Hand-over after the visit to the welding-equipment rental firm

They want a six-axis arc welding robot arm, complete with torch and wire feeder, to hire out to small fabrication shops. A unit moves to a new site every few months. Hirers connect it themselves, drive the torch into fixtures and weld for two shifts a day amid spatter and grinding dust. We would build 600 a year.

What they need:
- 6 kg at the tool flange, torch included, with its centre of mass up to 100 mm beyond the flange and 100 mm off its axis.
- 1.37 m reach, from the vertical axis to the wrist centre.
- 150 degrees a second on the three main axes; 340, 340 and 450 on the wrist axes.
- At least 300 degrees of turn about the foot.
- Return to a taught point within 0.2 mm.
- 1.2 mm wire and 300 A under CO2 or mixed gas. Sites have no cooling water.
- 180 kg at most, moved by shop crane.

What it must fit:
- Their pedestals: top plate 400 mm square, four M16 anchors on a 300 mm square. Connections may overhang at the back.
- Tool flange to ISO 9409-1-40-4-M6.
- A separate controller on three-phase 200 V. The welding supply gives 24 V for the feeder.

Hard use:
- The arm must not drop when power fails.
- A torch collision must stop the robot.
- If a main axis overruns at speed, only cheap, replaceable parts may suffer.
- The main cables must not fit each other's sockets.
- Worn torch parts must come off on site with hand tools, and the arm must keep its taught zero while it stands unplugged between hires.

They will pay a price that leaves us about 14,000 US dollars of factory cost for arm, feeder and torch, without the controller. Processes and suppliers are open.

## Design

**Carrying 6 kg at the end of 1.37 m**

I start with the links. The shoulder sits 150 mm ahead of the swing axis, the lower arm is 510 mm, and the wrist centre lies 717 mm along and 100 mm above the elbow, 724 mm in a straight line. Stretched out, that is 150 + 510 + 724 = 1,384 mm, of which the elbow's stop leaves 1,371. At 700 mm along it would leave 1,354, 16 short.

The main question is where the elbow motor goes. My mass estimates are 11 kg for the lower arm with its rod, 8 for the upper arm, 8 for the forearm, 2 for the wrist, 9 for feeder and torch, and 6 for the payload, which counts the torch again to be safe. With a motor and reducer at the elbow, the shoulder carries the moment of everything beyond it, about 320 N m, plus 60 for that 12 kg drive. A 1 kW servo of 3.2 N m through a 121:1 cycloidal reducer gives 3.2 x 121 x 0.8 = 309 N m. That layout fails, or needs a larger shoulder drive.

So both motors sit on the shoulder axis, facing each other. One turns the lower arm. The other turns a 190 mm crank, whose rod pulls the upper arm's tail. The parallelogram splits the load:
- Shoulder: (33 kg x 0.51 m + 11 kg x 0.255 m) x 9.81 = 193 N m.
- Crank: forearm, wrist and payload, all taken at the flange, 16 kg x 0.83 m x 9.81 = 130 N m.

The crank could use a smaller drive. The cost target decides against it: one motor and one reducer serve swing, shoulder and elbow, 1,800 sets a year. Swing has no weight to lift. Its inertia with the arm stretched is about 51 kg m², 10 of that from the motor's rotor through the gearing, so rated torque reaches 150 degrees a second (2.62 rad/s) in 51 x 2.62 / 309 = 0.43 s. The reducers are rated at 412 N m and bring their own main bearings.

**What the parallelogram costs**

The rod's lever shrinks as the arm straightens or folds. I stop the elbow at 25 and 155 degrees inside angle, where 190 mm has become 190 x sin 25° = 80 mm. At the drive's 900 N m peak the rod then sees 900 / 0.080 = 11.2 kN. Its shank is 32 x 20 mm, grooved along both sides, and lies 9 mm off the middle of its eyes, which bends it. Direct and bending stress come to about 100 MPa when it pulls, and to about 120 when it pushes and bows, if the pins give it no support. If the rod gives way the forearm falls, so it is cast in ductile iron, which yields near 250 MPa. Heat-treated A356 would save 1.3 kg, but it bows further, to about 150 MPa, and yields near 165. The overhung pins work harder: at the 15 mm neck, 11.2 kN x 13.25 mm / 331 mm³ = 448 MPa before the notch at its root, which about doubles it, so they are 42CrMo4.

The crank also sweeps over the swing motor. Stood on the turret's deck at 252 mm, the motor would reach 359 mm and foul the rod's eye. A hat-shaped flange sinks it, so its top is at 302 mm.

**A wrist without motors on it**

A 100 W motor weighs 0.9 kg. I put the roll motor in the upper arm, and the bend and twist motors in the forearm, 185 and 300 mm behind the bend axis, with toothed belts to the wrist. Mounting them on the wrist would load the axes behind it and get in the way in tight joints. Three identical motors again suit the price. Size 17 strain wave sets give 80:1 on roll and bend and 50:1 on twist:
- Bend: 59 N x 0.233 m plus the wrist's own weight is about 15 N m, of 0.32 x 80 x 0.7 = 18.
- Roll: the same 15 N m at worst, of 19.
- Twist: 59 N x 0.1 m = 6 N m, of 11.

Crossed roller bearings carry roll (60 x 90) and the tool flange (40 x 65). The bend axis turns on ball bearings of 55 x 72 and 30 x 42.

The wire feeder could stand on the floor, but the wire would then be pushed a further metre, from floor to elbow. I mount it above and behind the elbow, where its weight helps the crank drive while the forearm is level.

**Metal and process**

At 600 a year, sand casting gives hollow, stiff links from affordable patterns; die-casting tools would not pay back. Base and turret are grey iron, since they stay near the swing axis. The links beyond are A356, because iron weighs about 2.7 times as much and the shoulder would carry it. The crank and the rod are ductile iron. The castings have 1.3 degrees of draft as a rule and 2 mm of stock on most machined faces. The upper arm's nose is cored at 91 mm, 1 mm off centre, so that the ring thickens toward its riser before it is bored to 100.

Shafts, hubs and bearing housings are turned. Round and service covers, connector box and feeder shelf are laser-cut sheet. Motors, reducers, bearings, belts, feeder, shock sensor and torch neck are bought.

**Rental damage**

A shock sensor holds the torch, and its two break contacts open the stop circuit. For swing overrun, a 20 mm pin of S355 meets a steel block in the base. It bends at 20³/6 x 355 / 25 mm = 18.9 kN and absorbs 189 J in 10 mm. The stretched arm and the motor's rotor bring 0.5 x 51 x 2.62² = 175 J. Shoulder and elbow run into polyurethane buffers.

The harness rolls in one loop round the base's pedestal. The bend radius is 58 mm, seven times the 8 mm motor cables. It rises through the turret's cheek and the lower arm, and ends at a keyed connector in the upper arm. The gas hose and feeder lead leave through glands at the rear. Power and position plugs have different shell sizes.

**Building and servicing it**

The swing reducer and its flange go under the turret, which is lowered onto the pedestal. The motor follows from above. Lower arm and crank go between the cheeks, then the crank hub, reducers and motors from the sides. The upper arm hangs in the fork on two taper roller bearings, and the rod slides onto both pins at once. Forearm, wrist and roll drive are built on the bench as a cartridge held by four radial screws.

Grease enters behind each main reducer and pushes the old grease out through a plug. A lithium cell keeps the encoders' counts while the arm is unplugged: 2.7 Ah at 0.2 mA is 13,500 hours.  Two set screws release the torch neck, and a key pin brings the next one back to the same angle.

**Verdicts**

- Payload: met on static torque; the tightest is bend, 15 of 18 N m.
- Reach: met. At the elbow's 155 degree limit the lines from elbow to shoulder and to wrist centre stand 162.9 degrees apart. The wrist centre is then √(510² + 724² - 2 x 510 x 724 x cos 162.9°) = 1,221 mm from the shoulder, and 150 + 1,221 = 1,371 mm from the swing axis. Straightening further would cost rod leverage, so the forearm has the length instead.
- Speeds: to be tested. The main motors need 3,025 rpm, about their rated speed. Roll and bend need 4,530 and twist 3,750, well above the 2,980 that 100 W at 0.32 N m implies, so that is for short moves only. Their specification must also ask for 4,530 rpm, which it doesn't yet.
- Turn: met, 340 degrees.
- Return within 0.2 mm: to be tested. Preloaded elbow and rod bearings serve it.
- Welding: the air-cooled torch is rated at 350 A and takes 1.2 mm wire. The rating names no gas, and mixed gas lowers it: the maker must confirm 300 A, or the torch must grow. Duty over two shifts is to be tested, and the life of drives and harness worked out.
- Mass: not shown yet. I rate it at 165 kg, too near the 180 allowed to pass on estimates: part by part they add up to 158, and I put cables and grease at 4 more. Before release the arm must be weighed and rated at what the scale shows, since the crane is picked by it. An eye in each cheek takes the crane.
- Pedestal and flange: met. The foot is 356 mm square on a 400 mm plate, with M16 holes on 300 mm, and the connector box overhangs behind. The flange has four M6 on a 40 mm circle.
- Supplies: met, 200 V servos and a 24 V feeder.
- Power failure: met. The shoulder brake holds 8.5 x 121 = 1,028 N m against 193, bend's 0.64 x 80 = 51 against 15, and all six axis motors have one.
- Torch collision: to be tested.
- Overrun: to be tested. If the swing motor still pushes at its peak, it adds 90 J and the pin bends past 10 mm, to about 14. Whether it still holds there, and what energy the shoulder and elbow buffers must take, has to be worked out first; pin or buffers may have to change. The pin is renewed either way.
- Plugs, torch change and taught zero: met, by shells 32 and 28, two set screws, and 13,500 hours (18 months) unplugged.
- Spatter and dust: to be tested. Seals and covers are there, but the torch cable is exposed and needs a spatter sleeve, which isn't in the model yet.
- Cost: not costed. Quotes must be added up against the 14,000 dollars before release. Shared drives, sand castings and bought units serve it.

The weak spots are the rod and its pins' necks, which need a fatigue sum on the real load cycle, thicker sections if it fails, and then a fatigue test, and poses in which torch, forearm or feeder can touch the robot or floor. The controller must block those.

design.py (build123d, millimetres) builds the pieces and their assembly, and ends with product, the parts list, where each made piece names the folder of its shop programs. Its other words: bodies: what moves as one, the first standing still; joins: how the copies of a body hold; joints: a tree, each at 0 in the pose drawn; loops: pins that close a linkage; couples: gears, screws, belts and cables; cables: drawn only; order: each copy with the way it comes from, and how far; show: about six seconds of the product at work; stands: false if it is held, hung or bolted down; mounted: what a wall, door or bench holds; yearly: how many are made in a year; spec: the ratings, loads, sizes and flows of such a product; drives: what moves each axis; tools: tool points with their payload; tolerances: datums, sizes and fits that matter, by piece. Part 1 of 5:

FILE: design.py
"""Six-axis arc welding robot with a parallelogram elbow drive: 6 kg payload, 1.37 m reach."""

import functools
import math

from build123d import *


# ---------------------------------------------------------------- Links and pose
SHOULDER_X, SHOULDER_Z = -150, 500
ARM_LENGTH = 510  # lower arm and rod
CRANK_LENGTH = 190  # crank and tail
ELBOW_OFFSET = 100  # from the elbow up to the roll axis
FOREARM_LENGTH = 717  # from the elbow to the wrist centre
FLANGE_DROP = 110  # from the wrist centre to the tool flange
LEAN, PITCH, BEND = 35, 23, -25  # lower arm back, forearm up, wrist from square to the forearm
LEAN_RANGE, INSIDE_RANGE, OVERRUN = (-90, 60), (25, 155), 3  # of the lower arm, between the arms, and past the lower arm's ends to its buffers

# ---------------------------------------------------------------- Shop sizes
PLAY = 0.04  # off the diameter of a spigot
SNUG = 0.01  # off a spigot that centres a strain wave set or the forearm, or that slides into a bearing
CLAMP_GAP = 0.2  # left open beside a ring that screws clamp
GRIP = 0.04  # on the diameter of a pressed pin, or of a large bearing
TIGHT = 0.09  # on the diameter of a pressed cap or sleeve
RING_FIT, SMALL_FIT = 0.02, 0.01  # interference of a pressed bearing ring, and of a small ball bearing's
WIDE_PLAY = 0.2  # in milled seats from 50 across
STOCK = 2  # on machined faces of castings
DRAFT = 1.3
LEAD_IN = 0.5
EDGE_BREAK = 0.5  # on the edges of castings that a hand meets
DRILL_POINT, JIG_POINT = 140, 118
# thread: pitch, clearance hole, counterbore, cap head, key
METRIC = {3: (0.5, 3.4, 6.5, 5.5, 2.5), 4: (0.7, 4.5, 8, 7, 3), 5: (0.8, 5.5, 10, 8.5, 4), 6: (1, 6.6, 11, 10, 5), 8: (1.25, 9, 15, 13, 6),
          10: (1.5, 11, 18, 16, 8), 12: (1.75, 13.5, 20, 18, 10), 16: (2, 18, 26, 24, 14)}

# ---------------------------------------------------------------- Base
FOOT, FOOT_TOP, FOOT_PAD, ANCHOR_PITCH = 356, 25, 92, 300
DRUM_R, DRUM_TOP = 175, 175
FLOOR_TOP, RIB_TOP, PEDESTAL_TOP = 14, 24, 116
PEDESTAL_FILLET, RIB_SWEEP = 16, 35  # radii by which the floor and its ribs run up into the pedestal
BAND_D, BAND_Z, BAND_SCREW_Z, BAND_ANGLES = 330, (146, 184), 156, (62, 94, 126, 158)
STOP_RADIUS, STOP_COVER_X, STOP_SCREW_Y, STOP_FACE = 140, 143, 17, -170
STOP_PIN_D, STOP_PIN_BODY, STOP_PIN_Z, STOP_SOCKET = 20, 28, (146, 180, 226), 39  # its tip, shoulder and root, and how deep it sits in the turret
STOP_NOSE, STOP_HALF, STOP_BLOCK_Z = (-135, 8), 26, (104, 144, 166)  # the block's foot, the top of its slot, and its head
STOP_NOSE_TOP = 156  # the edge that the pin bends over
STOP_CHEEK = 34  # of the pillar, on each side of the block's slot
SERVICE_Z, SERVICE_ANGLE, SERVICE_RISE, SERVICE_R = 58, 21, 25, 174.3
BOX_FRONT, BOX_REAR, BOX_HALF, BOX_BOTTOM, BOX_TOP = 178, 329, 122, 5, 148
PLUG_Y, PLUG_Z, INLET_Z, FEEDER_INLET_Y, GAS_INLET_Y = 35, 108, 54, -85, -45
SHELLS = ((57.2, 44.5, 50.8, 45), (51, 39.7, 44.5, 39))  # MIL-DTL-5015 shells 32 for power and 28 for signals: flange, holes, thread, cut-out
BOARD, BOARD_HOLES, BOARD_AT, BOARD_LIFT = (56, 32), (48, 24), (80, 58), 8

# ---------------------------------------------------------------- Main drives, axes 1 to 3
RV_FLANGE, RV_BODY, RV_CARRIER = 159, 134, 110  # cycloidal reducer
RV_SEAT, RV_BACK, RV_END, RV_HEADS = 28, 49, 60, 48  # from its output face
RV_RING, RV_BOLTS, RV_RATIO = 147, 78, 121
MOTOR_GAP = 79  # from the reducer's output face to the motor's flange
MOTOR_SIDE, MOTOR_PILOT, MOTOR_BOLTS, MOTOR_FLANGE, MOTOR_LENGTH, MOTOR_SHAFT = 120, 110, 135, 9, 107, 19
ADAPTER_D, SWING_FLANGE_D, SWING_FLANGE_T, SWING_BOLTS, SWING_SEAT = 176, 224, 30, 196, 220
SEAL_T, SWING_PORTS = 1.5, 138  # bonded seals under the carrier bolts, circle of the swing grease nipple
PORT_D, PORT_SEAL = 5, (9, 1.15)  # way of the old grease out of each carrier, and the recess of its O-ring

# ---------------------------------------------------------------- Harness
BUNDLES = {"Base": 32, "Arm": 20, "Wrist": 14}  # all fourteen lines, the eight that go up the arm, and the wrist's six
TRAY_CLIP_AT, TRAY_POST = (206, 46), 60
CLIP_ANGLE, CLIP_Z = 135, 182  # on the swing flange's neck
CHEEK_CLIP_AT, CLIP_POST = (-66, 398), 35
ARM_CLIP_AT, TUBE_CLIP_AT = (-58, 150), (-44, 41)

# ---------------------------------------------------------------- Turret
SKIRT_R, SKIRT_BOTTOM, DECK_TOP, SILL_TOP, LUG_TOP = 174, 177, 252, 274, 468
CHEEK_IN, CHEEK_OUT, HUB_R, TURRET_WALL = 72, 117.5, 90, 8
OUTPUT_Y = 56  # output faces of the shoulder reducers
CONE = ((236, 0, 159, 159), (LUG_TOP, -127, 134, 104))  # height, centre, half length, half width
CABLE_PLATE_AT, CABLE_PLATE_Y, COVER_D, COVER_SCREWS = (-60, 392), 123, 62, 52
EYE_AT, EYE_SEAT = (-14, 87), 486  # it hangs level by both eyes with the lower arm 60 back and 45 between the arms
ARM_STOP_AT, ARM_BUFFER = (((-83.9, -55, 72), 175), ((50, 50, 120), 4)), (30, 20)  # where each buffer meets the lower arm, and the slope there
STOP_WEB_T, STOP_WEB_TOP = 14, (-202, 430)  # ties the forward buffer's bracket to the cheek and its hub

# ---------------------------------------------------------------- Lower arm, crank and rod
ARM_ROWS = ((0, -86, 62, 66), (60, -85, 57, 65), (120, -79, 50, 62), (200, -70, 47, 58), (300, -59, 47, 55), (400, -51, 46, 53), (ARM_LENGTH, -43, 43, 51))  # height, front, rear, half width
ARM_WALL, ARM_HUB_R, ARM_HUB_Y, ARM_SLOT = 7, 88, 70, (-38, 34)
SLOT_TOP, EAR_ROOM = 215, 52  # the crank and the rod's eye fold into the arm's back
FORK_FLOOR, FORK_IN, FORK_OUT, CAP_D = 450, 30, 52, 90
CRANK_Y, EAR_Y, ROD_Y, EYE_R, EYE_HALF = (-36, 31), (-48, -20), 3, 23, 21
ROD_DEPTH, ROD_WIDTH, ROD_OFFSET = 32, 20, -9  # the shank lies at the near side of its eyes, on thinner ears
LUG_HALF = 26.5
ELBOW_SEAT, ELBOW_SHIM, PIN_SEAT = 35, 0.5, 24

# ---------------------------------------------------------------- Upper arm and roll drive, along the roll axis from above the elbow
TUBE_R, TUBE_WALL, TUBE_NOSE, TUBE_REAR = 57, 6, -284, 132
NOSE_CORE_R, NOSE_CORE_Y = 45.5, -1  # cored off centre, so that the boring stock thickens the nose toward its riser
PAD_TOP, POSTS = 62, ((-45, 20), (166, 45))
SIDE_COVER_X, SIDE_COVER_Y, CARTRIDGE_SCREW_X = -170, -61, -260
BUFFERS, ELBOW_BUFFER, GLANDS = ((-108, -67), (84, -61.5)), (25, 20), ((2, 4), (8, -26))  # the buffers touch a degree past the elbow's ends, and 4 before metal
ROLL_FACE, ROLL_BEARING, ROLL_BACK, ROLL_HOUSING_END, ROLL_SPLINE = -316, -303, -290, -205, -195
ROLL_BOLTS, ROLL_CABLES, ROLL_PLATE_BOLTS, ROLL_PLATE_CABLES, RETAINER_BOLTS = 44, 42, 92, 73, 102

# ---------------------------------------------------------------- Small drives, axes 4 to 6
SW_D, SW_WIDTH, SW_BOLTS, SW_CUP, SW_BOSS_BOLTS, SW_HUB, SW_BORE = 60, 6.5, 54, 21.4, 19, 11.6, 10  # strain wave set, size 17: twelve M3 in its ring, six M5 in its boss
SW_BOSS, SW_WASHER, SW_PILOT = 3.6, 3, 2.5
SMALL_SIDE, SMALL_PILOT, SMALL_BOLTS, SMALL_FLANGE, SMALL_LENGTH, SMALL_SHOULDER = 60, 50, 70, 6, 84, 4
SHAFT_D, SHAFT_FLAT, HUB_GRIP = 8, 3.3, 7.5
BELT_PITCH, BELT_WIDTH, PULLEY_TEETH, BEND_CENTRES, TWIST_CENTRES = 5, 6, 22, 185, 300
MITRE_MODULE, MITRE_TEETH, MITRE_BACK, WRIST_SHIM = 1.25, 20, 21, 0.5

# ---------------------------------------------------------------- Forearm and wrist
SIDE_Y, SIDE_R, COVER_LENGTH, COVER_RISE = 54, 47, 328, 19
COVER_SPOTS = ((-42, 0), (96, 38.5), (96, -38.5), (232, 38.5), (232, -38.5), (COVER_LENGTH + 42, 0))  # from the bend axis
PULLEY_ROOM = (44, 16)  # milled inside the covers over each pulley: diameter, and height from the joint face
THROAT, EAR_IN, BARREL_R, BARREL_Y = 110, 34, 45, 32
PLATE, PLATE_SCREWS = (104, 64, 4), (86, 44)
TRUNNION_SEAT, TRUNNION_BOLTS, BEND_SPLINE, PULLEY_Y = 50, 70, 41.4, 58
RING_D, RING_TOP, RING_SEAMS, RING_BOTTOM, RING_BOLTS = 88, 48.5, (64, 72), 104, 78
TWIST_SPLINE, TWIST_BEARING, CARRIER_SEAT, CARRIER_BOLTS = 63, 87.4, 46, 36
TOOL_CIRCLE, TOOL_D, TOOL_RECESS, TOOL_PIN = 40, 50, 25, 6  # ISO 9409-1-40-4-M6

# ---------------------------------------------------------------- Torch and feeder
MOUNT_D, MOUNT_HEIGHT, BRACKET_T, BRACKET_X, INSULATOR_T, BUSH_T = 72, 18, 10, -67, 6, 3
TORCH_X, HOLDER_DROP, HOLDER_SCREWS, SENSOR_D, HOLDER_HEIGHT, CLAMP_SCREWS = -125, 210, 28, 46, 44, (58, 26)
SOCKET_DROP, NECK_D, NECK_DROP, NECK_APEX, NECK_ANGLE, NECK_RADIUS, NECK_REACH = (272, 328), 16, 296, 360, 45, 60, 142
SOCKET_D, SOCKET_BORE, SOCKET_ROWS, SOCKET_KEYS = 34, 24, (280, 320), (290, 307)
TIP_BODY, SLEEVE, NOZZLE = 40, (-34, -14), (-30, 33)  # along the neck, from the contact tip's seat
SHELF_Z, SHELF_T, FEEDER_AT, FEEDER_TILT = 98, 4, (55, 240), 11
FEEDER_SEAT, FEEDER_SCREWS, FEEDER_MOTOR, WIRE_AT = -76, ((4, -40), (4, 47), (40, -40), (40, 47)), (124, 9), (27, 15)
BASE_T, BASE_TOP, BASE_Y, BUTTON_AT = 3, (-60, 112), (-60, 58), (8, 144)
CAN_X, CAN_SCREWS, VALVE_AT, VALVE_SCREWS = 62, 36, (-32, -42), 38
STAY_AT, STAY_SLOPE, STAY_D, STAY_RUN, STAY_BEND, STAY_RADIUS, STAY_END = (215, -8, 164), 27, 10, 140, 65, 25, 24

# ---------------------------------------------------------------- Frames
X, Y, Z = Vector(1, 0, 0), Vector(0, 1, 0), Vector(0, 0, 1)
FLIP = Rot(180, 0, 0)


def on(at, out, across=None):
    """A place on a face: its z points out of the metal."""
    return Location(Plane(at, x_dir=across or (Y if abs(Vector(out).normalized().X) > 0.99 else X - Vector(out).normalized() * Vector(out).normalized().X), z_dir=out))


def up(z):
    return Pos(0, 0, z)


def ring(place, circle, count, start=0):
    return [place * Rot(0, 0, start + 360 * k / count) * Pos(circle / 2, 0, 0) for k in range(count)]


def spots(place, points):
    return [place * Pos(x, y, 0) for x, y in points]


def corners(place, length, width):
    return spots(place, [(i * length / 2, j * width / 2) for i in (-1, 1) for j in (-1, 1)])


def radial(radius, angle, z):
    return Rot(0, 0, angle) * on((radius, 0, z), X)


def moved(frame, places, z=0):
    return [frame * p * up(z) for p in places]


HERE = Location()
SHOULDER = Pos(SHOULDER_X, 0, SHOULDER_Z)
ARM = SHOULDER * Rot(0, LEAN, 0)
CRANK = SHOULDER * Rot(0, PITCH, 0)
ELBOW = Pos((ARM * up(ARM_LENGTH)).position) * Rot(0, PITCH, 0)
ROD = Pos((CRANK * Pos(CRANK_LENGTH, ROD_Y, 0)).position) * Rot(0, LEAN, 0)
UPPER = ELBOW * up(ELBOW_OFFSET)
FOREARM = UPPER * Pos(-FOREARM_LENGTH, 0, 0)
WRIST = FOREARM * Rot(0, BEND, 0)
FEEDER = Pos(FEEDER_AT[0], 0, FEEDER_AT[1]) * Rot(0, FEEDER_TILT, 0)  # on the upper arm
SIDES = (-1, 1)  # near, far

# ---------------------------------------------------------------- Ways to build a shape
features = []  # what the last pieces were given, for their machining programs
chips = []


def outline(*points):
    """A face through (x, y) corners; a third number rounds that corner."""
    edges, ends = [], []
    for k, p in enumerate(points):
        a, b, c = (Vector(*q[:2]) for q in (points[k - 1], p, points[(k + 1) % len(points)]))
        if len(p) < 3 or not p[2]:
            ends.append((b, b))
            continue
        u, v = (a - b).normalized(), (c - b).normalized()
        half = math.acos(u.dot(v)) / 2
        ends.append((b + u * p[2] / math.tan(half), b + v * p[2] / math.tan(half)))
        edges.append(Edge.make_three_point_arc(ends[-1][0], b + (u + v).normalized() * (p[2] / math.sin(half) - p[2]), ends[-1][1]))
    edges += [Edge.make_line(ends[k - 1][1], ends[k][0]) for k in range(len(ends)) if (ends[k - 1][1] - ends[k][0]).length > 1e-6]
    face = Face(Wire.combine(edges)[0])
    return face if face.normal_at().Z > 0 else -face


def oblong(x0, x1, y0, y1, r=0):
    return outline((x0, y0, r), (x1, y0, r), (x1, y1, r), (x0, y1, r))


def disc(d, x=0, y=0):
    return Pos(x, y) * Face(Wire.make_circle(d / 2))


def prism(face, z0, z1, place=HERE):
    return place * up(z0) * Solid.extrude(face, Z * (z1 - z0))


def bar(d, z0, z1, place=HERE):
    return place * up(min(z0, z1)) * Solid.make_cylinder(d / 2, abs(z1 - z0))


def spun(*profile):
    """A solid of revolution about z through (radius, z) corners."""
    return Solid.revolve(Plane.XZ * outline(*profile), 360, Axis.Z)


def union(*solids):
    joined = solids[0].fuse(*solids[1:])
    return joined.solids()[0] if len(joined.solids()) == 1 else Compound(joined.solids())


def blended(body, radius, *parts):
    """Joins parts to a body, with a fillet where each meets it."""
    for part in parts:
        joined = union(body, part)
        body = joined.fillet(radius, new_edges(body, part, combined=joined))
    return body


def tapered(face, height, edge=0, draft=DRAFT):
    """A face drawn up with draft, and its top edge rounded."""
    solid = Solid.extrude_taper(face, Z * height, draft)
    return solid.fillet(edge, solid.faces().sort_by(Axis.Z)[-1].edges()) if edge else solid


def slab(face, near, far=None, edge=0, draft=DRAFT):
    """An outline in x and z, drawn with draft to both sides of the parting y = 0."""
    return union(Plane.XZ * tapered(face, near, edge, draft), (Plane.XZ * tapered(face, far or near, edge, draft)).mirror(Plane.XZ))


def cone(d, z0, z1, place=HERE, draft=2):
    """A round boss or core print, d across at z0, that narrows toward z1."""
    return place * up(z0) * Solid.make_cone(d / 2, d / 2 - (z1 - z0) * math.tan(math.radians(draft)), z1 - z0)


def hexagon(flats):
    return outline(*[(flats / math.sqrt(3) * math.cos(k * math.pi / 3), flats / math.sqrt(3) * math.sin(k * math.pi / 3)) for k in range(6)])


def strip(path, t, r):
    """The section of a sheet t thick along a middle line, bent with inside radius r."""
    points, sides = [Vector(*p) for p in path], ([], [])
    for k, p in enumerate(points):
        u, v = (p - points[k - 1] if k else points[1] - p).normalized(), (points[k + 1] - p if k + 1 < len(points) else p - points[k - 1]).normalized()
        mitre, turn = Z.cross(u + v) / (1 + u.dot(v)) * t / 2, u.cross(v).Z
        for side, s in zip(sides, (1, -1)):
            side.append(((p + mitre * s).X, (p + mitre * s).Y, 0 if abs(turn) < 1e-6 else r if turn * s > 0 else r + t))
    return outline(*sides[0], *sides[1][::-1])


def cut(*solids):
    """Marks metal for removal."""
    chips.extend(solids)


def machine():
    """Takes away all that was marked, in one go."""
    add(list(chips), mode=Mode.SUBTRACT)
    chips.clear()


def cast(outer, cores=()):
    """The casting as it leaves the sand, with its machining stock."""
    add(outer)
    for core in cores:
        add(core, mode=Mode.SUBTRACT)


def square_edges(x=None, y=None, z=None, shortest=20):
    """The square outside edges of the piece whose middles lie within these limits."""
    body, sides = solid(), {}
    for face in body.faces():
        for edge in face.edges():
            if edge.length > shortest and all(not span or span[0] - 0.01 < c < span[1] + 0.01 for c, span in zip(edge @ 0.5, (x, y, z))):
                sides.setdefault(edge, []).append(face.normal_at(edge @ 0.5))
    return [edge for edge, (a, *b) in sides.items() if b and a.get_angle(b[0]) > 70 and not body.is_inside(edge @ 0.5 + (a - b[0]) * 0.1)]


def fettled(*edges):
    """Breaks edges of a casting by hand: at core joints as the flash is taken off, and after milling where the chamfer mill can't follow."""
    chamfer([edge for some in edges for edge in some], EDGE_BREAK)


def fettled_arcs(arcs):
    """The same along the outer rims of round bosses."""
    section = outline((-EDGE_BREAK, 0), (0.2, -EDGE_BREAK - 0.2), (0.2, EDGE_BREAK + 0.2))
    for arc in arcs:
        outward = arc @ 0 - arc.arc_center
        cut(Solid.revolve(on(arc @ 0, arc % 0, outward) * section, min(360, math.degrees(arc.length / arc.radius)), Axis(arc.arc_center, outward.cross(arc % 0))))
    machine()


def lead_ins(places, d, depth):
    """Breaks the mouths of round holes and spot faces."""
    cut(*[p * spun((0, 1), (d / 2 + LEAD_IN + 1, 1), (d / 2 - 0.5, -LEAD_IN - 0.5), (0, -LEAD_IN - 0.5)) for p in places])
    features.extend(dict(kind="lead-in", place=p, d=d, top=0, depth=depth) for p in places)


def broken(places):
    """Breaks the rim of the milled flat that lies nearest to each place."""
    for place in places:
        rim = faces().filter_by(Plane(place)).filter_by(lambda face: abs(Plane(place).to_local_coords(face.center()).Z) < 0.01).sort_by_distance(place.position)[0].outer_wire()
        chamfer(rim.edges(), EDGE_BREAK)
        features.append(dict(kind="broken", place=place, rim=rim))


def turned(*profile, edge=LEAD_IN):
    """A turned body through (diameter, z) corners; outside corners are broken by edge, or by a third number, which is the radius of an inside corner."""
    points, broken = [Vector(p[0] / 2, p[1]) for p in profile], []
    sense = sum(points[k - 1].cross(p).Z for k, p in enumerate(points))
    for k, p in enumerate(points):
        u, v = points[k - 1] - p, points[(k + 1) % len(points)] - p
        size = profile[k][2] if len(profile[k]) > 2 else min(edge, 0.4 * u.length, 0.4 * v.length)
        outside = u.cross(v).Z * sense < 0
        square = p.X > 0 and size and outside and abs(u.normalized().dot(v.normalized())) < 0.2
        broken += [(q.X, q.Y) for q in (p + u.normalized() * size, p + v.normalized() * size)] if square else [(p.X, p.Y, *(() if outside else profile[k][2:]))]
    add(spun(*broken))
    features.append(dict(kind="turned", profile=[p[:2] for p in broken]))


def milled(places, size, height):
    """A flat or pocket with its floor on each place: a diameter, or length, width and corner radius."""
    face = disc(size) if isinstance(size, (int, float)) else oblong(-size[0] / 2, size[0] / 2, -size[1] / 2, size[1] / 2, size[2])
    cut(*[prism(face, 0, height, p) for p in places])
    features.extend(dict(kind="milled", place=p, size=size, height=height) for p in places)


def seat(place, *steps):
    """A stepped bore: (diameter, depth from the mouth), with "H7" where it is finished to a fit and has a lead-in."""
    profile, top = [(0, 0)], 0
    for d, depth, *fit in steps:
        profile += [(d / 2 + LEAD_IN, -top), (d / 2, -top - LEAD_IN)] if fit else [(d / 2, -top)]
        profile.append((d / 2, -depth))
        features.append(dict(kind="seat", place=place, d=d, top=top, depth=depth, fit=bool(fit)))
        top = depth
    cut(place * spun(*profile, (0, -top)))


def point_of(d, jig=False):
    return d / 2 / math.tan(math.radians((JIG_POINT if jig else DRILL_POINT) / 2))


def drilled(places, d, depth, sink=None, cone_d=0, ream=False, jig=False):
    """Drilled holes; sink is a counterbore's diameter and depth, cone_d a countersink's diameter."""
    mouth = [(sink[0] / 2, 0), (sink[0] / 2, -sink[1]), (d / 2, -sink[1])] if sink else [(cone_d / 2 + 1, 1), (d / 2, (d - cone_d) / 2)] if cone_d else [(d / 2, 0)]
    hole = spun((0, mouth[0][1]), *mouth, (d / 2, -depth), (0, -depth - point_of(d, jig)))
    cut(*[p * hole for p in places])
    features.extend(dict(kind="drilled", place=p, d=d, depth=depth, sink=sink, cone_d=cone_d, ream=ream, jig=jig) for p in places)


def cleared(places, m, depth, sunk=0):
    """Clearance holes for screws of thread m, counterbored by sunk."""
    drilled(places, METRIC[m][1], depth, (METRIC[m][2], sunk) if sunk else None)


def tapped(places, m, reach, through=False, pitch=None, jig=False):
    """Tapped holes for screws that go in by reach, or through a wall of that thickness."""
    pitch = pitch or METRIC[m][0]
    core = round(round((m - pitch) * 10 + 0.01) / 10, 1)
    thread = reach + (2 if through else 1.5) * pitch + 0.1
    depth = thread + 1.5 * pitch + 0.2
    hole = spun((0, 0), (m / 2, 0), (m / 2, -thread), (core / 2, -thread), (core / 2, -depth), (0, -depth - point_of(core)))
    cut(*[p * hole for p in places])
    features.extend(dict(kind="tapped", place=p, m=m, pitch=pitch, core=core, thread=thread, depth=depth, jig=jig) for p in places)


def threaded(d, pitch, z0, z1, male=True):
    """A thread that the lathe cuts, from its mouth z0 to z1."""
    features.append(dict(kind="threaded", d=d, pitch=pitch, z0=z0, z1=z1, male=male))


def pierced(places, d, t):
    """Holes that the laser cuts through a sheet t thick."""
    cut(*[bar(d, -t - 0.5, 0.5, p) for p in places])


def index_seat(place, toward, length=64, through=False):
    """A flat for an index plate, milled by a cutter that comes from toward, and two M3 holes."""
    milled([on(place.position + (place.z_axis.direction - toward) * 7, toward, place.x_axis.direction)], (length, 14, 6.5), 24)
    tapped(spots(place, INDEX_SCREWS), 3, 6 if through else 5, through, jig=True)


def witness(place, jig=True):
    drilled([place], 2, 2, jig=jig)  # the dimple that an index plate is read against


def grease_plug(place, depth=0, d=4):
    """An M6 hole for a plug whose top lies at place, just under a round face; drilled on to depth."""
    tapped([place * up(PLUG_SUNK)], 6, PLUG_SUNK + PLUG_REACH, jig=True)
    if depth:
        drilled([place * up(-PLUG_REACH - 1)], d, depth - PLUG_REACH - 1, jig=True)


def grease_way(carrier, depth):
    """The hole that meets a reducer carrier's port, under an O-ring."""
    drilled([grease_port(carrier)], PORT_D, depth, PORT_SEAL)


INDEX_SCREWS, PLUG_REACH, PLUG_SUNK = ((-8, 0), (8, 0)), 6, 0.5


# ================================================================ Base
ANCHORS = corners(up(FOOT_TOP), ANCHOR_PITCH, ANCHOR_PITCH)
BAND_SCREWS = [radial(DRUM_R - 3.2, s * a, BAND_SCREW_Z) for s in SIDES for a in BAND_ANGLES]
STOP_SLOT = Pos(STOP_NOSE[0], 0, STOP_BLOCK_Z[0])
STOP_SCREWS = [on((STOP_FACE, s * STOP_SCREW_Y, BAND_SCREW_Z), -X) for s in SIDES]
SERVICE = Pos(0, -SERVICE_R, SERVICE_Z) * Rot(-DRAFT, 0, 0) * Pos(0, SERVICE_R, 0)  # leans with the drum's draft
SERVICE_SCREWS = [radial(SERVICE_R, -90 + s * SERVICE_ANGLE, k * SERVICE_RISE) for s in SIDES for k in SIDES]
TRAY_SCREWS = spots(on((BOX_FRONT, 0, 30), X), ((-60, 0), (0, 0), (60, 0)))
EARTH = on((BOX_FRONT, -20, 30), X, Z - Y)
INDEX_ANGLE = 220
SWING_DRIVE = up(PEDESTAL_TOP)
SWING_EXHAUST = on((68, 0, PEDESTAL_TOP - 13), X)  # reached through the box
DRAINS = corners(up(4) * FLIP, 200, 70)


def carrier_bolts(place):
    return ring(place, RV_BOLTS, 6, 30)


def grease_port(place):
    return place * Pos(RV_BOLTS / 2, 0, 0)


def case_screws(place):
    return ring(place, RV_RING, 16, 11.25)


def motor_screws(place):
    return ring(place, MOTOR_BOLTS, 4, 45)


def floor_rib():
    """Ties the pedestal to the drum; the harness rolls on it."""
    root, top = 70, RIB_TOP + RIB_SWEEP
    blank = up(10) * tapered(oblong(root - 2, 163, -12, 12), top - 15, draft=2)
    trough = prism(outline((root, RIB_TOP, RIB_SWEEP), (DRUM_R, RIB_TOP), (DRUM_R, top), (root, top)), -20, 20, Plane.XZ.location)
    rib = blank.cut(trough).solid()
    return rib.fillet(3, [edge for edge in new_edges(blank, trough, combined=rib) if abs(edge.center().Y) > 1])


@functools.cache
def base_casting():
    half, lean = FOOT / 2, math.tan(math.radians(DRAFT))
    outer = lambda z: DRUM_R - (z - FOOT_TOP) * lean
    top = DRUM_TOP + STOCK
    bore = spun((0, FLOOR_TOP), (BAND_D / 2 - STOCK - 161 * lean, FLOOR_TOP, 8), (BAND_D / 2 - STOCK, top + 1), (0, top + 1))
    foot = up(4) * tapered(oblong(-half, half, -half, half, 16), 16, 3)
    pad = oblong(half - FOOT_PAD, half, half - FOOT_PAD, half, 16)
    pads = [Rot(0, 0, a) * up(4) * s for a in range(0, 360, 90) for s in (tapered(pad, FOOT_TOP - 4 + STOCK, 3), tapered(pad, 4 + STOCK).mirror(Plane.XY))]
    rear = up(4) * tapered(oblong(130, BOX_FRONT + 5, -72, 72, 8), 136, 3)
    pedestal = spun((0, 10), (78, 10), (66, PEDESTAL_TOP + 3 + STOCK, 4), (0, PEDESTAL_TOP + 3 + STOCK))
    ribs = [Rot(0, 0, a) * floor_rib() for a in range(30, 360, 60)]
    pillar = up(10) * tapered(oblong(-DRUM_R, -126, -STOP_HALF - STOP_CHEEK, STOP_HALF + STOP_CHEEK, 16), STOP_BLOCK_Z[1] - 10, 2) & bar(BAND_D + 6, 0, top)  # takes the blow of the swing stop
    drum = blended(blended(spun((0, 4), (outer(4), 4), (outer(top), top), (0, top)), 8, rear), 3, union(foot, *pads))
    body = union(blended(drum.cut(bore), PEDESTAL_FILLET, pedestal), *ribs, pillar)
    hollow = spun((0, -30), (67, -30), (69, 4), (56, PEDESTAL_TOP - 26, 12), (0, PEDESTAL_TOP - 26))
    windows = []
    for angle, half_width, z0, z1 in ((0, 44, 50, 126), (-90, 48, SERVICE_Z - 14, SERVICE_Z + 17)):  # for the harness and for service
        prints = (Rot(0, 0, angle) * up(4) * tapered(oblong(138, 215, -half_width - 6, half_width + 6), z1)).cut(body)
        windows.append(union(Rot(0, 0, angle) * prism(oblong(-half_width, half_width, z0, z1, 12), 145, 200, Plane.YZ.location), *prints.solids()))
    return body, (hollow, *windows)


def make_base():
    with BuildPart() as base:
        cast(*base_casting())
        drilled(DRAINS, 9, FLOOR_TOP, jig=True)
        milled(corners(FLIP, FOOT - FOOT_PAD, FOOT - FOOT_PAD), (FOOT_PAD + 12, FOOT_PAD + 12, 11), STOCK + 1)
        milled([Pos(BOX_FRONT + 14, 0, 46) * FLIP], (28, 176, 11), 50)  # seat of the box
        cleared(corners(FLIP, ANCHOR_PITCH, ANCHOR_PITCH), 16, FOOT_TOP + 3)
        milled(ANCHORS, 36, 4)
        lead_ins(moved(HERE, ANCHORS, STOCK), 36, STOCK)
        lead_ins(ANCHORS, METRIC[16][1], FOOT_TOP)
        milled([up(DRUM_TOP)], 2 * DRUM_R + 4, STOCK + 1)
        milled([Pos(STOP_FACE - 14, 0, BAND_SCREW_Z - 10)], (28, 100, 11), 32)  # under the stop block's screws
        seat(up(DRUM_TOP), (BAND_D, DRUM_TOP - BAND_Z[0] + 0.5))
        milled([up(PEDESTAL_TOP + 3)], 140, STOCK + 1)
        seat(up(PEDESTAL_TOP + 3), (RV_CARRIER, 3, "H7"))
        tapped(carrier_bolts(SWING_DRIVE), 10, 17)
        grease_way(SWING_DRIVE, 15)
        grease_plug(SWING_EXHAUST, 29)
        milled([STOP_SLOT], (50, 2 * STOP_HALF + WIDE_PLAY, 8), STOP_BLOCK_Z[1] - STOP_BLOCK_Z[0] + 1)
        tapped([*TRAY_SCREWS, EARTH], 6, 9, jig=True)
        witness(radial(DRUM_R - 2.8, INDEX_ANGLE, DRUM_TOP - 4))
        tapped(moved(SERVICE, SERVICE_SCREWS), 4, 6.5, jig=True)
        drilled(STOP_SCREWS, 9, 8, jig=True)
        drilled(BAND_SCREWS, 5.5, 9, cone_d=11.4, jig=True)
        machine()
    return base.part


# ================================================================ Turret
SHOULDER_DRIVES = [SHOULDER * on((0, s * OUTPUT_Y, 0), Y * s, X * s) for s in SIDES]
SWING_SCREWS = ring(up(SWING_SEAT) * FLIP, SWING_BOLTS, 8, 22.5)
CABLE_PLATES = [on((CABLE_PLATE_AT[0], s * CABLE_PLATE_Y, CABLE_PLATE_AT[1]), Y * s) for s in SIDES]
STOP_COVER = Pos(STOP_COVER_X, 0, DECK_TOP) * Rot(0, 0, 90)
STOP_PIN, STOP_BOLT = Pos(STOP_RADIUS, 0, STOP_PIN_Z[2]) * FLIP, Pos(STOP_RADIUS, 0, DECK_TOP)
EYES = [Pos(EYE_AT[0], s * EYE_AT[1], EYE_SEAT) for s in SIDES]
ARM_STOPS = [SHOULDER * Rot(0, end + s * OVERRUN, 0) * on(at, X.rotate(Axis.Y, -slope), Y) * up(ARM_BUFFER[1]) * FLIP for s, end, (at, slope) in zip(SIDES, LEAN_RANGE, ARM_STOP_AT)]  # forward, back
CHEEK_POST = on((CHEEK_CLIP_AT[0], CHEEK_IN, CHEEK_CLIP_AT[1]), -Y, (CHEEK_CLIP_AT[0] - SHOULDER_X, 0, CHEEK_CLIP_AT[1] - SHOULDER_Z))
SWING_INDEX = radial(SKIRT_R - 1.5, INDEX_ANGLE, SKIRT_BOTTOM + 9)


def cover_screws(place):
    return ring(place, COVER_SCREWS, 2)


def leaning_cone(inset, z0, z1):
    (za, *a), (zb, *b) = CONE
    rows = [(z, *(p + (q - p) * (z - za) / (zb - za) for p, q in zip(a, b))) for z in (z0, z1)]
    return Solid.make_loft([Pos(x, 0, z) * Wire.make_ellipse(length - inset + 0.01, width - inset) for z, x, length, width in rows], ruled=True)


def stop_brackets():
    """The seats of the lower arm's buffers, on the inner faces of the near and the far cheek."""
    front, rear = (sorted((p.X, p.Z, 3) for p in ((stop * Pos(0, y, 0)).position for y in (-19, 19))) for stop in ARM_STOPS)
    root, toe = -165, ARM_STOPS[0].position
    heel = (root, 350, 6), (-185, 350, 6)
    near, far = outline(*front, (root, front[1][1], 6), *heel), outline(*rear, (rear[1][0], 440, 6), (-36, 440, 6), (-36, 470, 6))
    web = outline(*heel[::-1], (root, STOP_WEB_TOP[1], 3), (*STOP_WEB_TOP, 3), (toe.X, toe.Z, 12), front[0])
    (_, y0, _), (_, y1, _) = (at for at, _ in ARM_STOP_AT)
    return union(prism(near, -y0 - 16, CHEEK_IN, Plane.XZ.location), Plane.XZ.offset(CHEEK_IN) * tapered(web, STOP_WEB_T, 2)), prism(far, -CHEEK_IN - 1, 14 - y1, Plane.XZ.location)


@functools.cache
def turret_casting():
    bottom, boss = SKIRT_BOTTOM - STOCK - 3.2, SWING_FLANGE_D / 2 + 8
    front = lambda inset: slab(outline((-108 + inset, 200), (-238 + inset, 480), (260, 480), (260, 200)), 180)
    skirt = spun((0, bottom), (SKIRT_R, bottom), (SKIRT_R, 224, 45), (132, SILL_TOP + 2), (0, SILL_TOP + 2)) & slab(oblong(-190, 190, bottom, 300), 180, draft=1.05)
    hubs = slab(disc(2 * HUB_R + 5, SHOULDER_X, SHOULDER_Z), CHEEK_OUT + STOCK, edge=1.5)
    lugs = slab(outline((-130, 385), (-42, 385, 30), (8, 428, 10), (8, LUG_TOP + 3, 5), (-44, LUG_TOP + 3, 6), (-84, 552), (-130, 552)), 103, edge=4)
    tail = slab(oblong(120, 211, SKIRT_BOTTOM + 1, DECK_TOP + 1.5, 5), 36, edge=4)
    bosses = slab(disc(COVER_D + 10, *CABLE_PLATE_AT), CABLE_PLATE_Y + STOCK, edge=1)
    cheeks = blended(union(leaning_cone(0, CONE[0][0], LUG_TOP - 4) & front(0), lugs), 5, hubs)
    seats = slab(oblong(EYE_AT[0] - 16, EYE_AT[0] + 16, LUG_TOP - 14, EYE_SEAT + STOCK + 2, 5), 101, edge=2)
    brackets = stop_brackets()
    outer = union(blended(union(skirt, cheeks, bosses), 5, tail), seats, *brackets)
    gap = slab(outline((-78, 200), (78, 200), (78, DECK_TOP + STOCK, 5), (240, DECK_TOP + STOCK), (240, 620), (-290, 620), (-290, SILL_TOP), (-108, SILL_TOP, 5), (-100, DECK_TOP + STOCK, 5), (-78, DECK_TOP + STOCK, 5)), CHEEK_IN)
    under = spun((0, 140), (SKIRT_R - 7, 148), (SKIRT_R - 7, 220, 35), (148, 243, 5), (boss, 243, 6), (boss, SWING_SEAT - 6, 3), (0, SWING_SEAT - 6))
    under = union(under, slab(oblong(150, 203, 150, DECK_TOP - 9, 5), 27, edge=4)).cut(prism(oblong(SWING_FLANGE_D / 2 + 3, SKIRT_R - 1, -30, 30, 10), STOP_PIN_Z[2] - STOP_SOCKET, 260))
    rooms = (leaning_cone(TURRET_WALL + 1, 232, 425) & front(12)).cut(bar(2 * boss, 200, DECK_TOP - 2), bar(2 * HUB_R + 22, -150, 150, SHOULDER * Rot(90, 0, 0)))
    rooms = rooms.cut(prism(oblong(-300, 300, -CHEEK_IN - TURRET_WALL, CHEEK_IN + TURRET_WALL), 200, 500))
    windows = [prism(face, -CHEEK_IN - 14, CHEEK_IN + 14, Plane.XZ.location) for face in (outline((-104, 284, 12), (-20, 284, 12), (-20, 380, 12), (-104, 380, 12)), outline((62, 270, 9), (88, 270, 9), (26, 362, 9), (0, 362, 9)))]
    prints = [slab(disc(RV_BODY - 2 * STOCK, SHOULDER_X, SHOULDER_Z), CHEEK_OUT + 30), *[cone(RV_FLANGE - 4, RV_SEAT + STOCK, 88, p, DRAFT) for p in SHOULDER_DRIVES], *[cone(35, -26, 22, p) for p in CABLE_PLATES]]
    return outer, (union(gap.cut(*brackets), under, *rooms.solids(), *windows, *prints),)


def make_turret():
    with BuildPart() as turret:
        cast(*turret_casting())
        fettled(*[square_edges(x=(-205, STOP_RADIUS), y=(s * CHEEK_IN,) * 2, z=(SILL_TOP, SHOULDER_Z - HUB_R + 2), shortest=35) for s in SIDES])  # cheeks and their windows
        fettled(square_edges(y=(-CHEEK_IN + 1, CHEEK_IN - 1), z=(340, SHOULDER_Z)))  # buffer brackets
        milled([up(SKIRT_BOTTOM) * FLIP], 2 * SKIRT_R + 4, STOCK + 4)
        seat(up(SWING_SEAT - 6) * FLIP, (SWING_FLANGE_D, 6, "H7"))
        tapped(SWING_SCREWS, 10, DECK_TOP + 2 * STOCK - SWING_SEAT, through=True)
        seat(STOP_PIN * up(STOP_SOCKET), (STOP_PIN_BODY, STOP_SOCKET, "H7"))
        milled([STOP_COVER], COVER_D + 2, 8)
        cleared([STOP_BOLT], 12, 28, 13)
        tapped(cover_screws(STOP_COVER), 4, 9, through=True)
        for drive, plate in zip(SHOULDER_DRIVES, CABLE_PLATES):
            mouth = drive * up(CHEEK_OUT - OUTPUT_Y)
            milled([mouth], 2 * HUB_R + 6, STOCK + 1)
            seat(mouth, (RV_FLANGE + 1, CHEEK_OUT - OUTPUT_Y - RV_SEAT), (RV_BODY + PLAY, CHEEK_OUT - CHEEK_IN + 1, "H7"))
            tapped(case_screws(drive * up(RV_SEAT)), 6, OUTPUT_Y + RV_SEAT - CHEEK_IN, through=True)
            milled([plate], COVER_D + 8, 12)
            tapped(cover_screws(plate), 4, 6)
        milled(EYES, (44, 32, 6), 16)
        tapped(EYES, 10, 17)
        tapped(ARM_STOPS, 8, 12, jig=True)
        tapped([CHEEK_POST * up(-TURRET_WALL) * FLIP], 6, TURRET_WALL, through=True, jig=True)
        drilled([CHEEK_POST * up(2 * CHEEK_IN + TURRET_WALL)], 9, TURRET_WALL + 1, jig=True)  # for the key of that clip's screw
        index_seat(SWING_INDEX, -Z, through=True)
        witness(SHOULDER * on((-HUB_R - 1.3, -CHEEK_IN - 4, -8), -X))
        machine()
        broken([up(SKIRT_BOTTOM) * FLIP, *moved(HERE, SHOULDER_DRIVES, CHEEK_OUT - OUTPUT_Y)])
        fettled(square_edges(x=(EYE_AT[0] - 16, EYE_AT[0] + 16), z=(EYE_SEAT,) * 2, y=(-CHEEK_IN,) * 2), square_edges(x=(-230, -200), y=(-CHEEK_IN,) * 2, z=(350, 400)))  # near eye seat and bracket
        fettled(*[square_edges(y=sorted((s * 95, s * 105)), z=(EYE_SEAT,) * 2) for s in SIDES])  # outer rims of both eye seats
        fettled(square_edges(x=(-100, STOP_RADIUS - 10), y=(-CHEEK_IN + 1, CHEEK_IN - 1), z=(DECK_TOP + 1, DECK_TOP + 2 * STOCK), shortest=30))  # holes and spot face in the deck
        fettled(*[square_edges(y=sorted((s * (CABLE_PLATE_Y + 3), s * SKIRT_R)), z=(340, CABLE_PLATE_AT[1]), shortest=60) for s in SIDES])  # spot faces of the cable plates
        fettled_arcs([arc for s in SIDES for y, z in ((CHEEK_IN, SHOULDER_Z + 50), (CABLE_PLATE_Y, CABLE_PLATE_AT[1] + 25)) for arc in square_edges(y=(s * y,) * 2, z=(z, 600), shortest=100)])  # hubs and cable bosses
    return turret.part


# ================================================================ Lower arm, crank and rod
ARM_EARS = [on((0, s * FORK_OUT, ARM_LENGTH), Y * s) for s in SIDES]
ARM_INDEXES = [on((-ARM_HUB_R + 2, -56, -8), -X, Z), on((-42.5, -41, ARM_LENGTH - 24), -X, -Z)]
ARM_CLIP = on((ARM_CLIP_AT[0], 0, ARM_CLIP_AT[1]), X)
EYE_RELIEF = on((71, ROD_Y + EYE_HALF + 5, 332), -Y)  # lets the rod's upper eye overrun
HUB_TOOLING = [on((s * 55, y, -55), Y * side) for s in SIDES for side, y in zip(SIDES, (-ARM_HUB_Y, ARM_HUB_Y + STOCK))]  # holes that hold it for milling, hidden by the cheeks
ARM_EXHAUST = on((ARM_HUB_R + 0.8, -47, 0), X)


def waist(z, front, rear, half, r):
    """A section of the lower arm, with draft from the parting."""
    lean = half * math.tan(math.radians(DRAFT))
    return (up(z) * outline((front - lean, 0), (front, -half, r), (rear, -half, r), (rear + lean, 0), (rear, half, r), (front, half, r))).outer_wire()


@functools.cache
def lower_arm_casting():
    trunk = Solid.make_loft([waist(*row, 11) for row in ARM_ROWS])
    hub = slab(disc(2 * ARM_HUB_R + 4), ARM_HUB_Y, ARM_HUB_Y + STOCK, 2)
    head = slab(disc(CAP_D + 3, 0, ARM_LENGTH), FORK_OUT + STOCK, edge=1)
    room = Solid.make_loft([waist(z, front + ARM_WALL, rear - ARM_WALL, half - ARM_WALL, 8) for z, front, rear, half in ARM_ROWS])
    room = (room & prism(oblong(-100, 100, -100, 100), 20, FORK_FLOOR - 8)).cut(bar(156, -80, 80, Plane.XZ.location), bar(22, -25, 0, ARM_CLIP), bar(74, -7, 90, EYE_RELIEF))
    room = room.cut(*[prism(oblong(x - 22, x + 22, y - 14, y + 14, 6), 0, z + 24) for (x, y, z), _ in ARM_STOP_AT])  # solid behind the buffers, and on down to the hubs, which feed these pads
    slot = slab(outline((-80, 60), (-80, -18, 40), (-68, -45, 3), (-110, -66), (-110, -115), (115, -115), (115, SLOT_TOP, 10), (20, SLOT_TOP), (20, 100), (-70, 100)), -ARM_SLOT[0], ARM_SLOT[1])
    bay = slab(oblong(30, 110, 140, SLOT_TOP - 1, 12), EAR_ROOM, 10)  # for the crank's ear and the head of its pin
    notch = prism(oblong(-1, ARM_SLOT[1] - 2, -110, 28, 15), -112, -50, Plane.YZ.location)  # way for the harness
    fork = slab(oblong(-72, 72, FORK_FLOOR, ARM_LENGTH + 72, 6), FORK_IN)
    throat = prism(oblong(-38, 20, -22, 22, 8), FORK_FLOOR - 20, FORK_FLOOR + 10)
    prints = [cone(114, 20, ARM_HUB_Y + 25, on((0, 0, 0), Y)), cone(50, 20, ARM_HUB_Y + 25, on((0, 0, 0), -Y)), cone(RV_BODY - 2, OUTPUT_Y + 5, ARM_HUB_Y + 25, on((0, 0, 0), -Y)),
              cone(RV_CARRIER - 2 * STOCK, OUTPUT_Y + STOCK, ARM_HUB_Y, on((0, 0, 0), -Y)), slab(disc(38, 0, ARM_LENGTH), FORK_OUT + 22)]
    return blended(trunk, 12, hub, head), (union(room, slot, bay, notch, fork, throat, *prints),)

def make_lower_arm():
    with BuildPart() as arm:
        cast(*lower_arm_casting())
        fettled(square_edges(y=(-EAR_ROOM, ARM_SLOT[1]), z=(-ARM_HUB_R, SLOT_TOP), shortest=30))
        fettled(*[square_edges(x=wall, y=(-FORK_IN, FORK_IN), z=(FORK_FLOOR, ARM_LENGTH)) for wall in ((-60, -40), (40, 60))])
        drilled(HUB_TOOLING, 6.6, 39, jig=True)
        near, far = (on((0, s * ARM_HUB_Y, 0), Y * s) for s in SIDES)
        seat(near, (RV_BODY + 3, ARM_HUB_Y - OUTPUT_Y - 3), (RV_CARRIER, ARM_HUB_Y - OUTPUT_Y, "H7"), (54, ARM_HUB_Y + ARM_SLOT[0] + 1, "H7"))  # the last is the datum of the far side
        grease_way(near * up(OUTPUT_Y - ARM_HUB_Y), 11)
        grease_plug(ARM_EXHAUST, 50)
        tapped(carrier_bolts(near * up(OUTPUT_Y - ARM_HUB_Y)), 10, OUTPUT_Y + ARM_SLOT[0], through=True)
        milled([far], 2 * ARM_HUB_R + 8, STOCK + 2)
        seat(far, (RV_BODY + 3, 18), (125 + RING_FIT, 33, "H7"), (120, 37))  # the outer ring of the 6820 floats, with 1 mm of room behind it
        for ear, seals in zip(ARM_EARS, ([(42, FORK_OUT + ELBOW_SEAT + 1, "H7")], [])):  # both seals' seats are bored in one pass
            milled([ear], CAP_D + 4, STOCK + 1)
            seat(ear, (60, 5.5, "H7"), (47 - RING_FIT, FORK_OUT - ELBOW_SEAT, "H7"), *seals)  # cap, taper roller bearing 32005
        milled([EYE_RELIEF], 60, 86)
        tapped([ARM_CLIP], 6, 10, jig=True)
        for place, length in zip(ARM_INDEXES, (64, 40)):
            index_seat(place, -Y, length)
        machine()
        fettled(*[square_edges(y=(s * FORK_OUT,) * 2, z=(ARM_LENGTH + 40, ARM_LENGTH + CAP_D)) for s in SIDES])
        fettled(*[square_edges(y=(y, y), z=(-ARM_HUB_R, 1)) for y in ARM_SLOT], *[square_edges(y=(p.position.Y + 7,) * 2, x=(-100, -40), shortest=30) for p in ARM_INDEXES], square_edges(y=(EYE_RELIEF.position.Y,) * 2, z=(300, 360), x=(45, 50)))
    return arm.part


CRANK_PARTING = -28
PIN_LOCK = on((CRANK_LENGTH + PIN_SEAT / 2 + 10, sum(EAR_Y) / 2, 0), X)  # set screw on each rod pin
CRANK_EXHAUST = on((50, 10, 0), X)


@functools.cache
def crank_casting():
    side = outline((-52, -52, 52), (20, -52, 60), (CRANK_LENGTH, -23), (CRANK_LENGTH, 23), (20, 52, 60), (-52, 52, 52))
    shank = slab(side, CRANK_PARTING - CRANK_Y[0], EAR_Y[1] - 1 - CRANK_PARTING, 2.5)
    hub = slab(disc(102), CRANK_PARTING - CRANK_Y[0] - 0.5, CRANK_Y[1] + STOCK - CRANK_PARTING, 2)
    boss = slab(disc(53, CRANK_LENGTH), CRANK_PARTING - EAR_Y[0] + STOCK, EAR_Y[1] + STOCK - CRANK_PARTING, 1.5)
    return Pos(0, CRANK_PARTING, 0) * blended(blended(shank, 8, hub), 5, boss), (Pos(0, CRANK_PARTING, 0) * slab(disc(46), 28, 80),)


def make_crank():
    with BuildPart() as crank:
        cast(*crank_casting())
        face = on((0, CRANK_Y[1], 0), Y)
        milled([face], 106, STOCK + 1)
        seat(face, (50, 6, "H7"))
        tapped(carrier_bolts(face), 10, 17)
        grease_way(face, 23)
        grease_plug(CRANK_EXHAUST)
        rod_ear(0)
        machine()
    return crank.part


def rod_ear(z):
    """Both faces and the bore of the ear that holds a rod pin."""
    milled([on((CRANK_LENGTH, EAR_Y[1], z), Y)], 2 * EYE_R + 8, STOCK + 1)
    milled([on((CRANK_LENGTH, EAR_Y[0], z), -Y)], PIN_SEAT + 8, STOCK + 1)
    seat(on((CRANK_LENGTH, EAR_Y[0], z), -Y), (PIN_SEAT, EAR_Y[1] - EAR_Y[0] + 1, "H7"))
    tapped([up(z) * PIN_LOCK * up(7)], 6, 17, through=True, jig=True)


ROD_EYES = [on((0, s * EYE_HALF, z), Y * s) for z in (0, ARM_LENGTH) for s in SIDES]


@functools.cache
def rod_casting():
    shank = slab(oblong(-ROD_DEPTH / 2, ROD_DEPTH / 2, 0, ARM_LENGTH), ROD_WIDTH / 2, edge=2.5)
    eyes = [slab(disc(2 * EYE_R + 1, 0, z), EYE_HALF + STOCK + ROD_OFFSET, EYE_HALF + STOCK - ROD_OFFSET, 1) for z in (0, ARM_LENGTH)]
    groove = on((0, ROD_WIDTH / 2 + 1, 0), -Y) * tapered(oblong(-8, 8, 42, ARM_LENGTH - 42, 7.9), 6, 3, 10)
    return Pos(0, ROD_OFFSET, 0) * blended(shank, 2.5, *eyes).cut(groove, groove.mirror(Plane.XZ)), ()


def make_rod():
    with BuildPart() as rod:
        cast(*rod_casting())
        for k, eye in enumerate(ROD_EYES):
            milled([eye], 2 * EYE_R + 4, STOCK + 1)
            seat(eye, (35 - RING_FIT, EYE_HALF - 1.5, "H7"), *[(30, EYE_HALF + 2)] * (k % 2))  # taper roller bearings 30202
        machine()
        fettled_arcs(square_edges(y=(EYE_HALF,) * 2, shortest=130))  # rims of the eyes
    return rod.part


# ================================================================ Upper arm
AFT = on((0, 0, 0), X)  # z runs back along the roll axis
POST_SPOTS = [Pos(x, s * y, PAD_TOP) for x, y in POSTS for s in SIDES]
SIDE_COVER = on((SIDE_COVER_X, SIDE_COVER_Y, 0), -Y)
CARTRIDGE_SCREWS = [AFT * radial(TUBE_R - 0.3, a, CARTRIDGE_SCREW_X) for a in range(45, 360, 90)]
BUFFER_SPOTS = [on((x, 0, z), -Z) for x, z in BUFFERS]
GLAND_SPOTS = [on((TUBE_REAR, y, z), X) for y, z in GLANDS]
TUBE_CLIP = on((TUBE_CLIP_AT[0], 0, TUBE_CLIP_AT[1]), -Z, -Y)


@functools.cache
def upper_arm_casting():
    e, c = -ELBOW_OFFSET, CRANK_LENGTH
    tube = AFT * spun((0, TUBE_NOSE - 4), (TUBE_R, TUBE_NOSE - 4), (TUBE_R, -20), (TUBE_R - 3, TUBE_REAR + 4), (0, TUBE_REAR + 4))
    scoop = slab(outline((TUBE_NOSE - 3.5, -70), (TUBE_REAR + 3, -70), (TUBE_REAR + 3, 22.8), (108, 28, 15), (54, 72), (TUBE_NOSE - 3.5, 72)), 70)
    lug = slab(outline((-68, -40), (-34, e - 42, 42), (34, e - 42, 42), (62, -40)), LUG_HALF + STOCK - 0.5, edge=3)
    stop = slab(oblong(30, 101, BUFFERS[1][1] - STOCK, -40, 5), 16, edge=3)
    tail = slab(outline((15, -24), (60, -50), (c - 11, e - 20.5), (c + 18.5, e + 14), (135, 1), (15, -8)), -EAR_Y[0] + 1, 4, 2)
    eye = slab(disc(2 * EYE_R + 2, c, e), -EAR_Y[0] + STOCK, 4, 1.5)
    horns = slab(outline((25, -11), (134, -11, 3), (134, 1), (180, 52, 3), (180, PAD_TOP + STOCK + 1, 3), (153, PAD_TOP + STOCK + 1, 3), (106, 27, 4), (25, 16)), 56.5, edge=2)
    pads = [slab(oblong(POSTS[0][0] - 13, POSTS[0][0] + 13, 30, PAD_TOP + STOCK, 3), 31, edge=3), slab(oblong(-217, -194, 40, PAD_TOP + 1, 3), 16, edge=3),
            slab(oblong(BUFFERS[0][0] - 14, BUFFERS[0][0] + 14, BUFFERS[0][1] - STOCK, -40, 3), 15, edge=3), slab(oblong(-226, -180, -TUBE_R - 3, -40, 2), 14, edge=2),
            slab(disc(COVER_D + 4, SIDE_COVER_X), -SIDE_COVER_Y + STOCK, 5, 1)]
    outer = blended(blended(union(tube & scoop, horns, tail, eye), 3, union(lug, stop), pads[0], *pads[2:]), 2, pads[1])
    r = TUBE_R - TUBE_WALL
    nose = Pos(0, NOSE_CORE_Y, 0) * AFT * spun((0, TUBE_NOSE - 44), (NOSE_CORE_R, TUBE_NOSE - 40), (NOSE_CORE_R, -245), (0, -245))
    bore = AFT * spun((0, -261), (42, -261), (r, -240), (r, -20), (r - 3, TUBE_REAR - 9, 8), (0, TUBE_REAR - 9)) & slab(outline((-340, -70), (150, -70), (150, 11), (104, 19, 15), (48, 65), (-340, 65)), 70)
    bore = bore.cut(prism(oblong(POSTS[0][0] - 11, POSTS[0][0] + 11, -60, 60, 4), TUBE_CLIP_AT[1], 70), prism(disc(22, BUFFERS[0][0]), -70, -44))
    bore = union(bore, slab(oblong(-212, -199, 40, PAD_TOP - 5, 3), 11, edge=2), slab(oblong(-222, -184, -TUBE_R + 3, -40, 3), 11, edge=2))  # keeps the wall even under two pads
    groove = slab(outline((-54, -42), (-54, -72, 12), (-80, -80), (-80, e - 66), (8, e - 66), (8, e), (-8, e + 25), (-8, -42)), 14, edge=4).cut(bar(40, -20, 20, on((0, 0, e), Y)))  # way for the harness
    between = slab(outline((52, 69), (107, 24.5, 15), (TUBE_REAR + 1.5, 20), (TUBE_REAR + 1.5, -6), (205, -6), (205, 90), (52, 90)), 35)
    inside = slab(outline((103, -58), (103, -150), (235, -150), (235, 0), (TUBE_REAR + 4, 0), (TUBE_REAR + 4, -58)), -EAR_Y[1] - STOCK, 12)
    return outer, (union(bore, nose, groove, cone(42, -20, 22, SIDE_COVER)), union(between, inside))
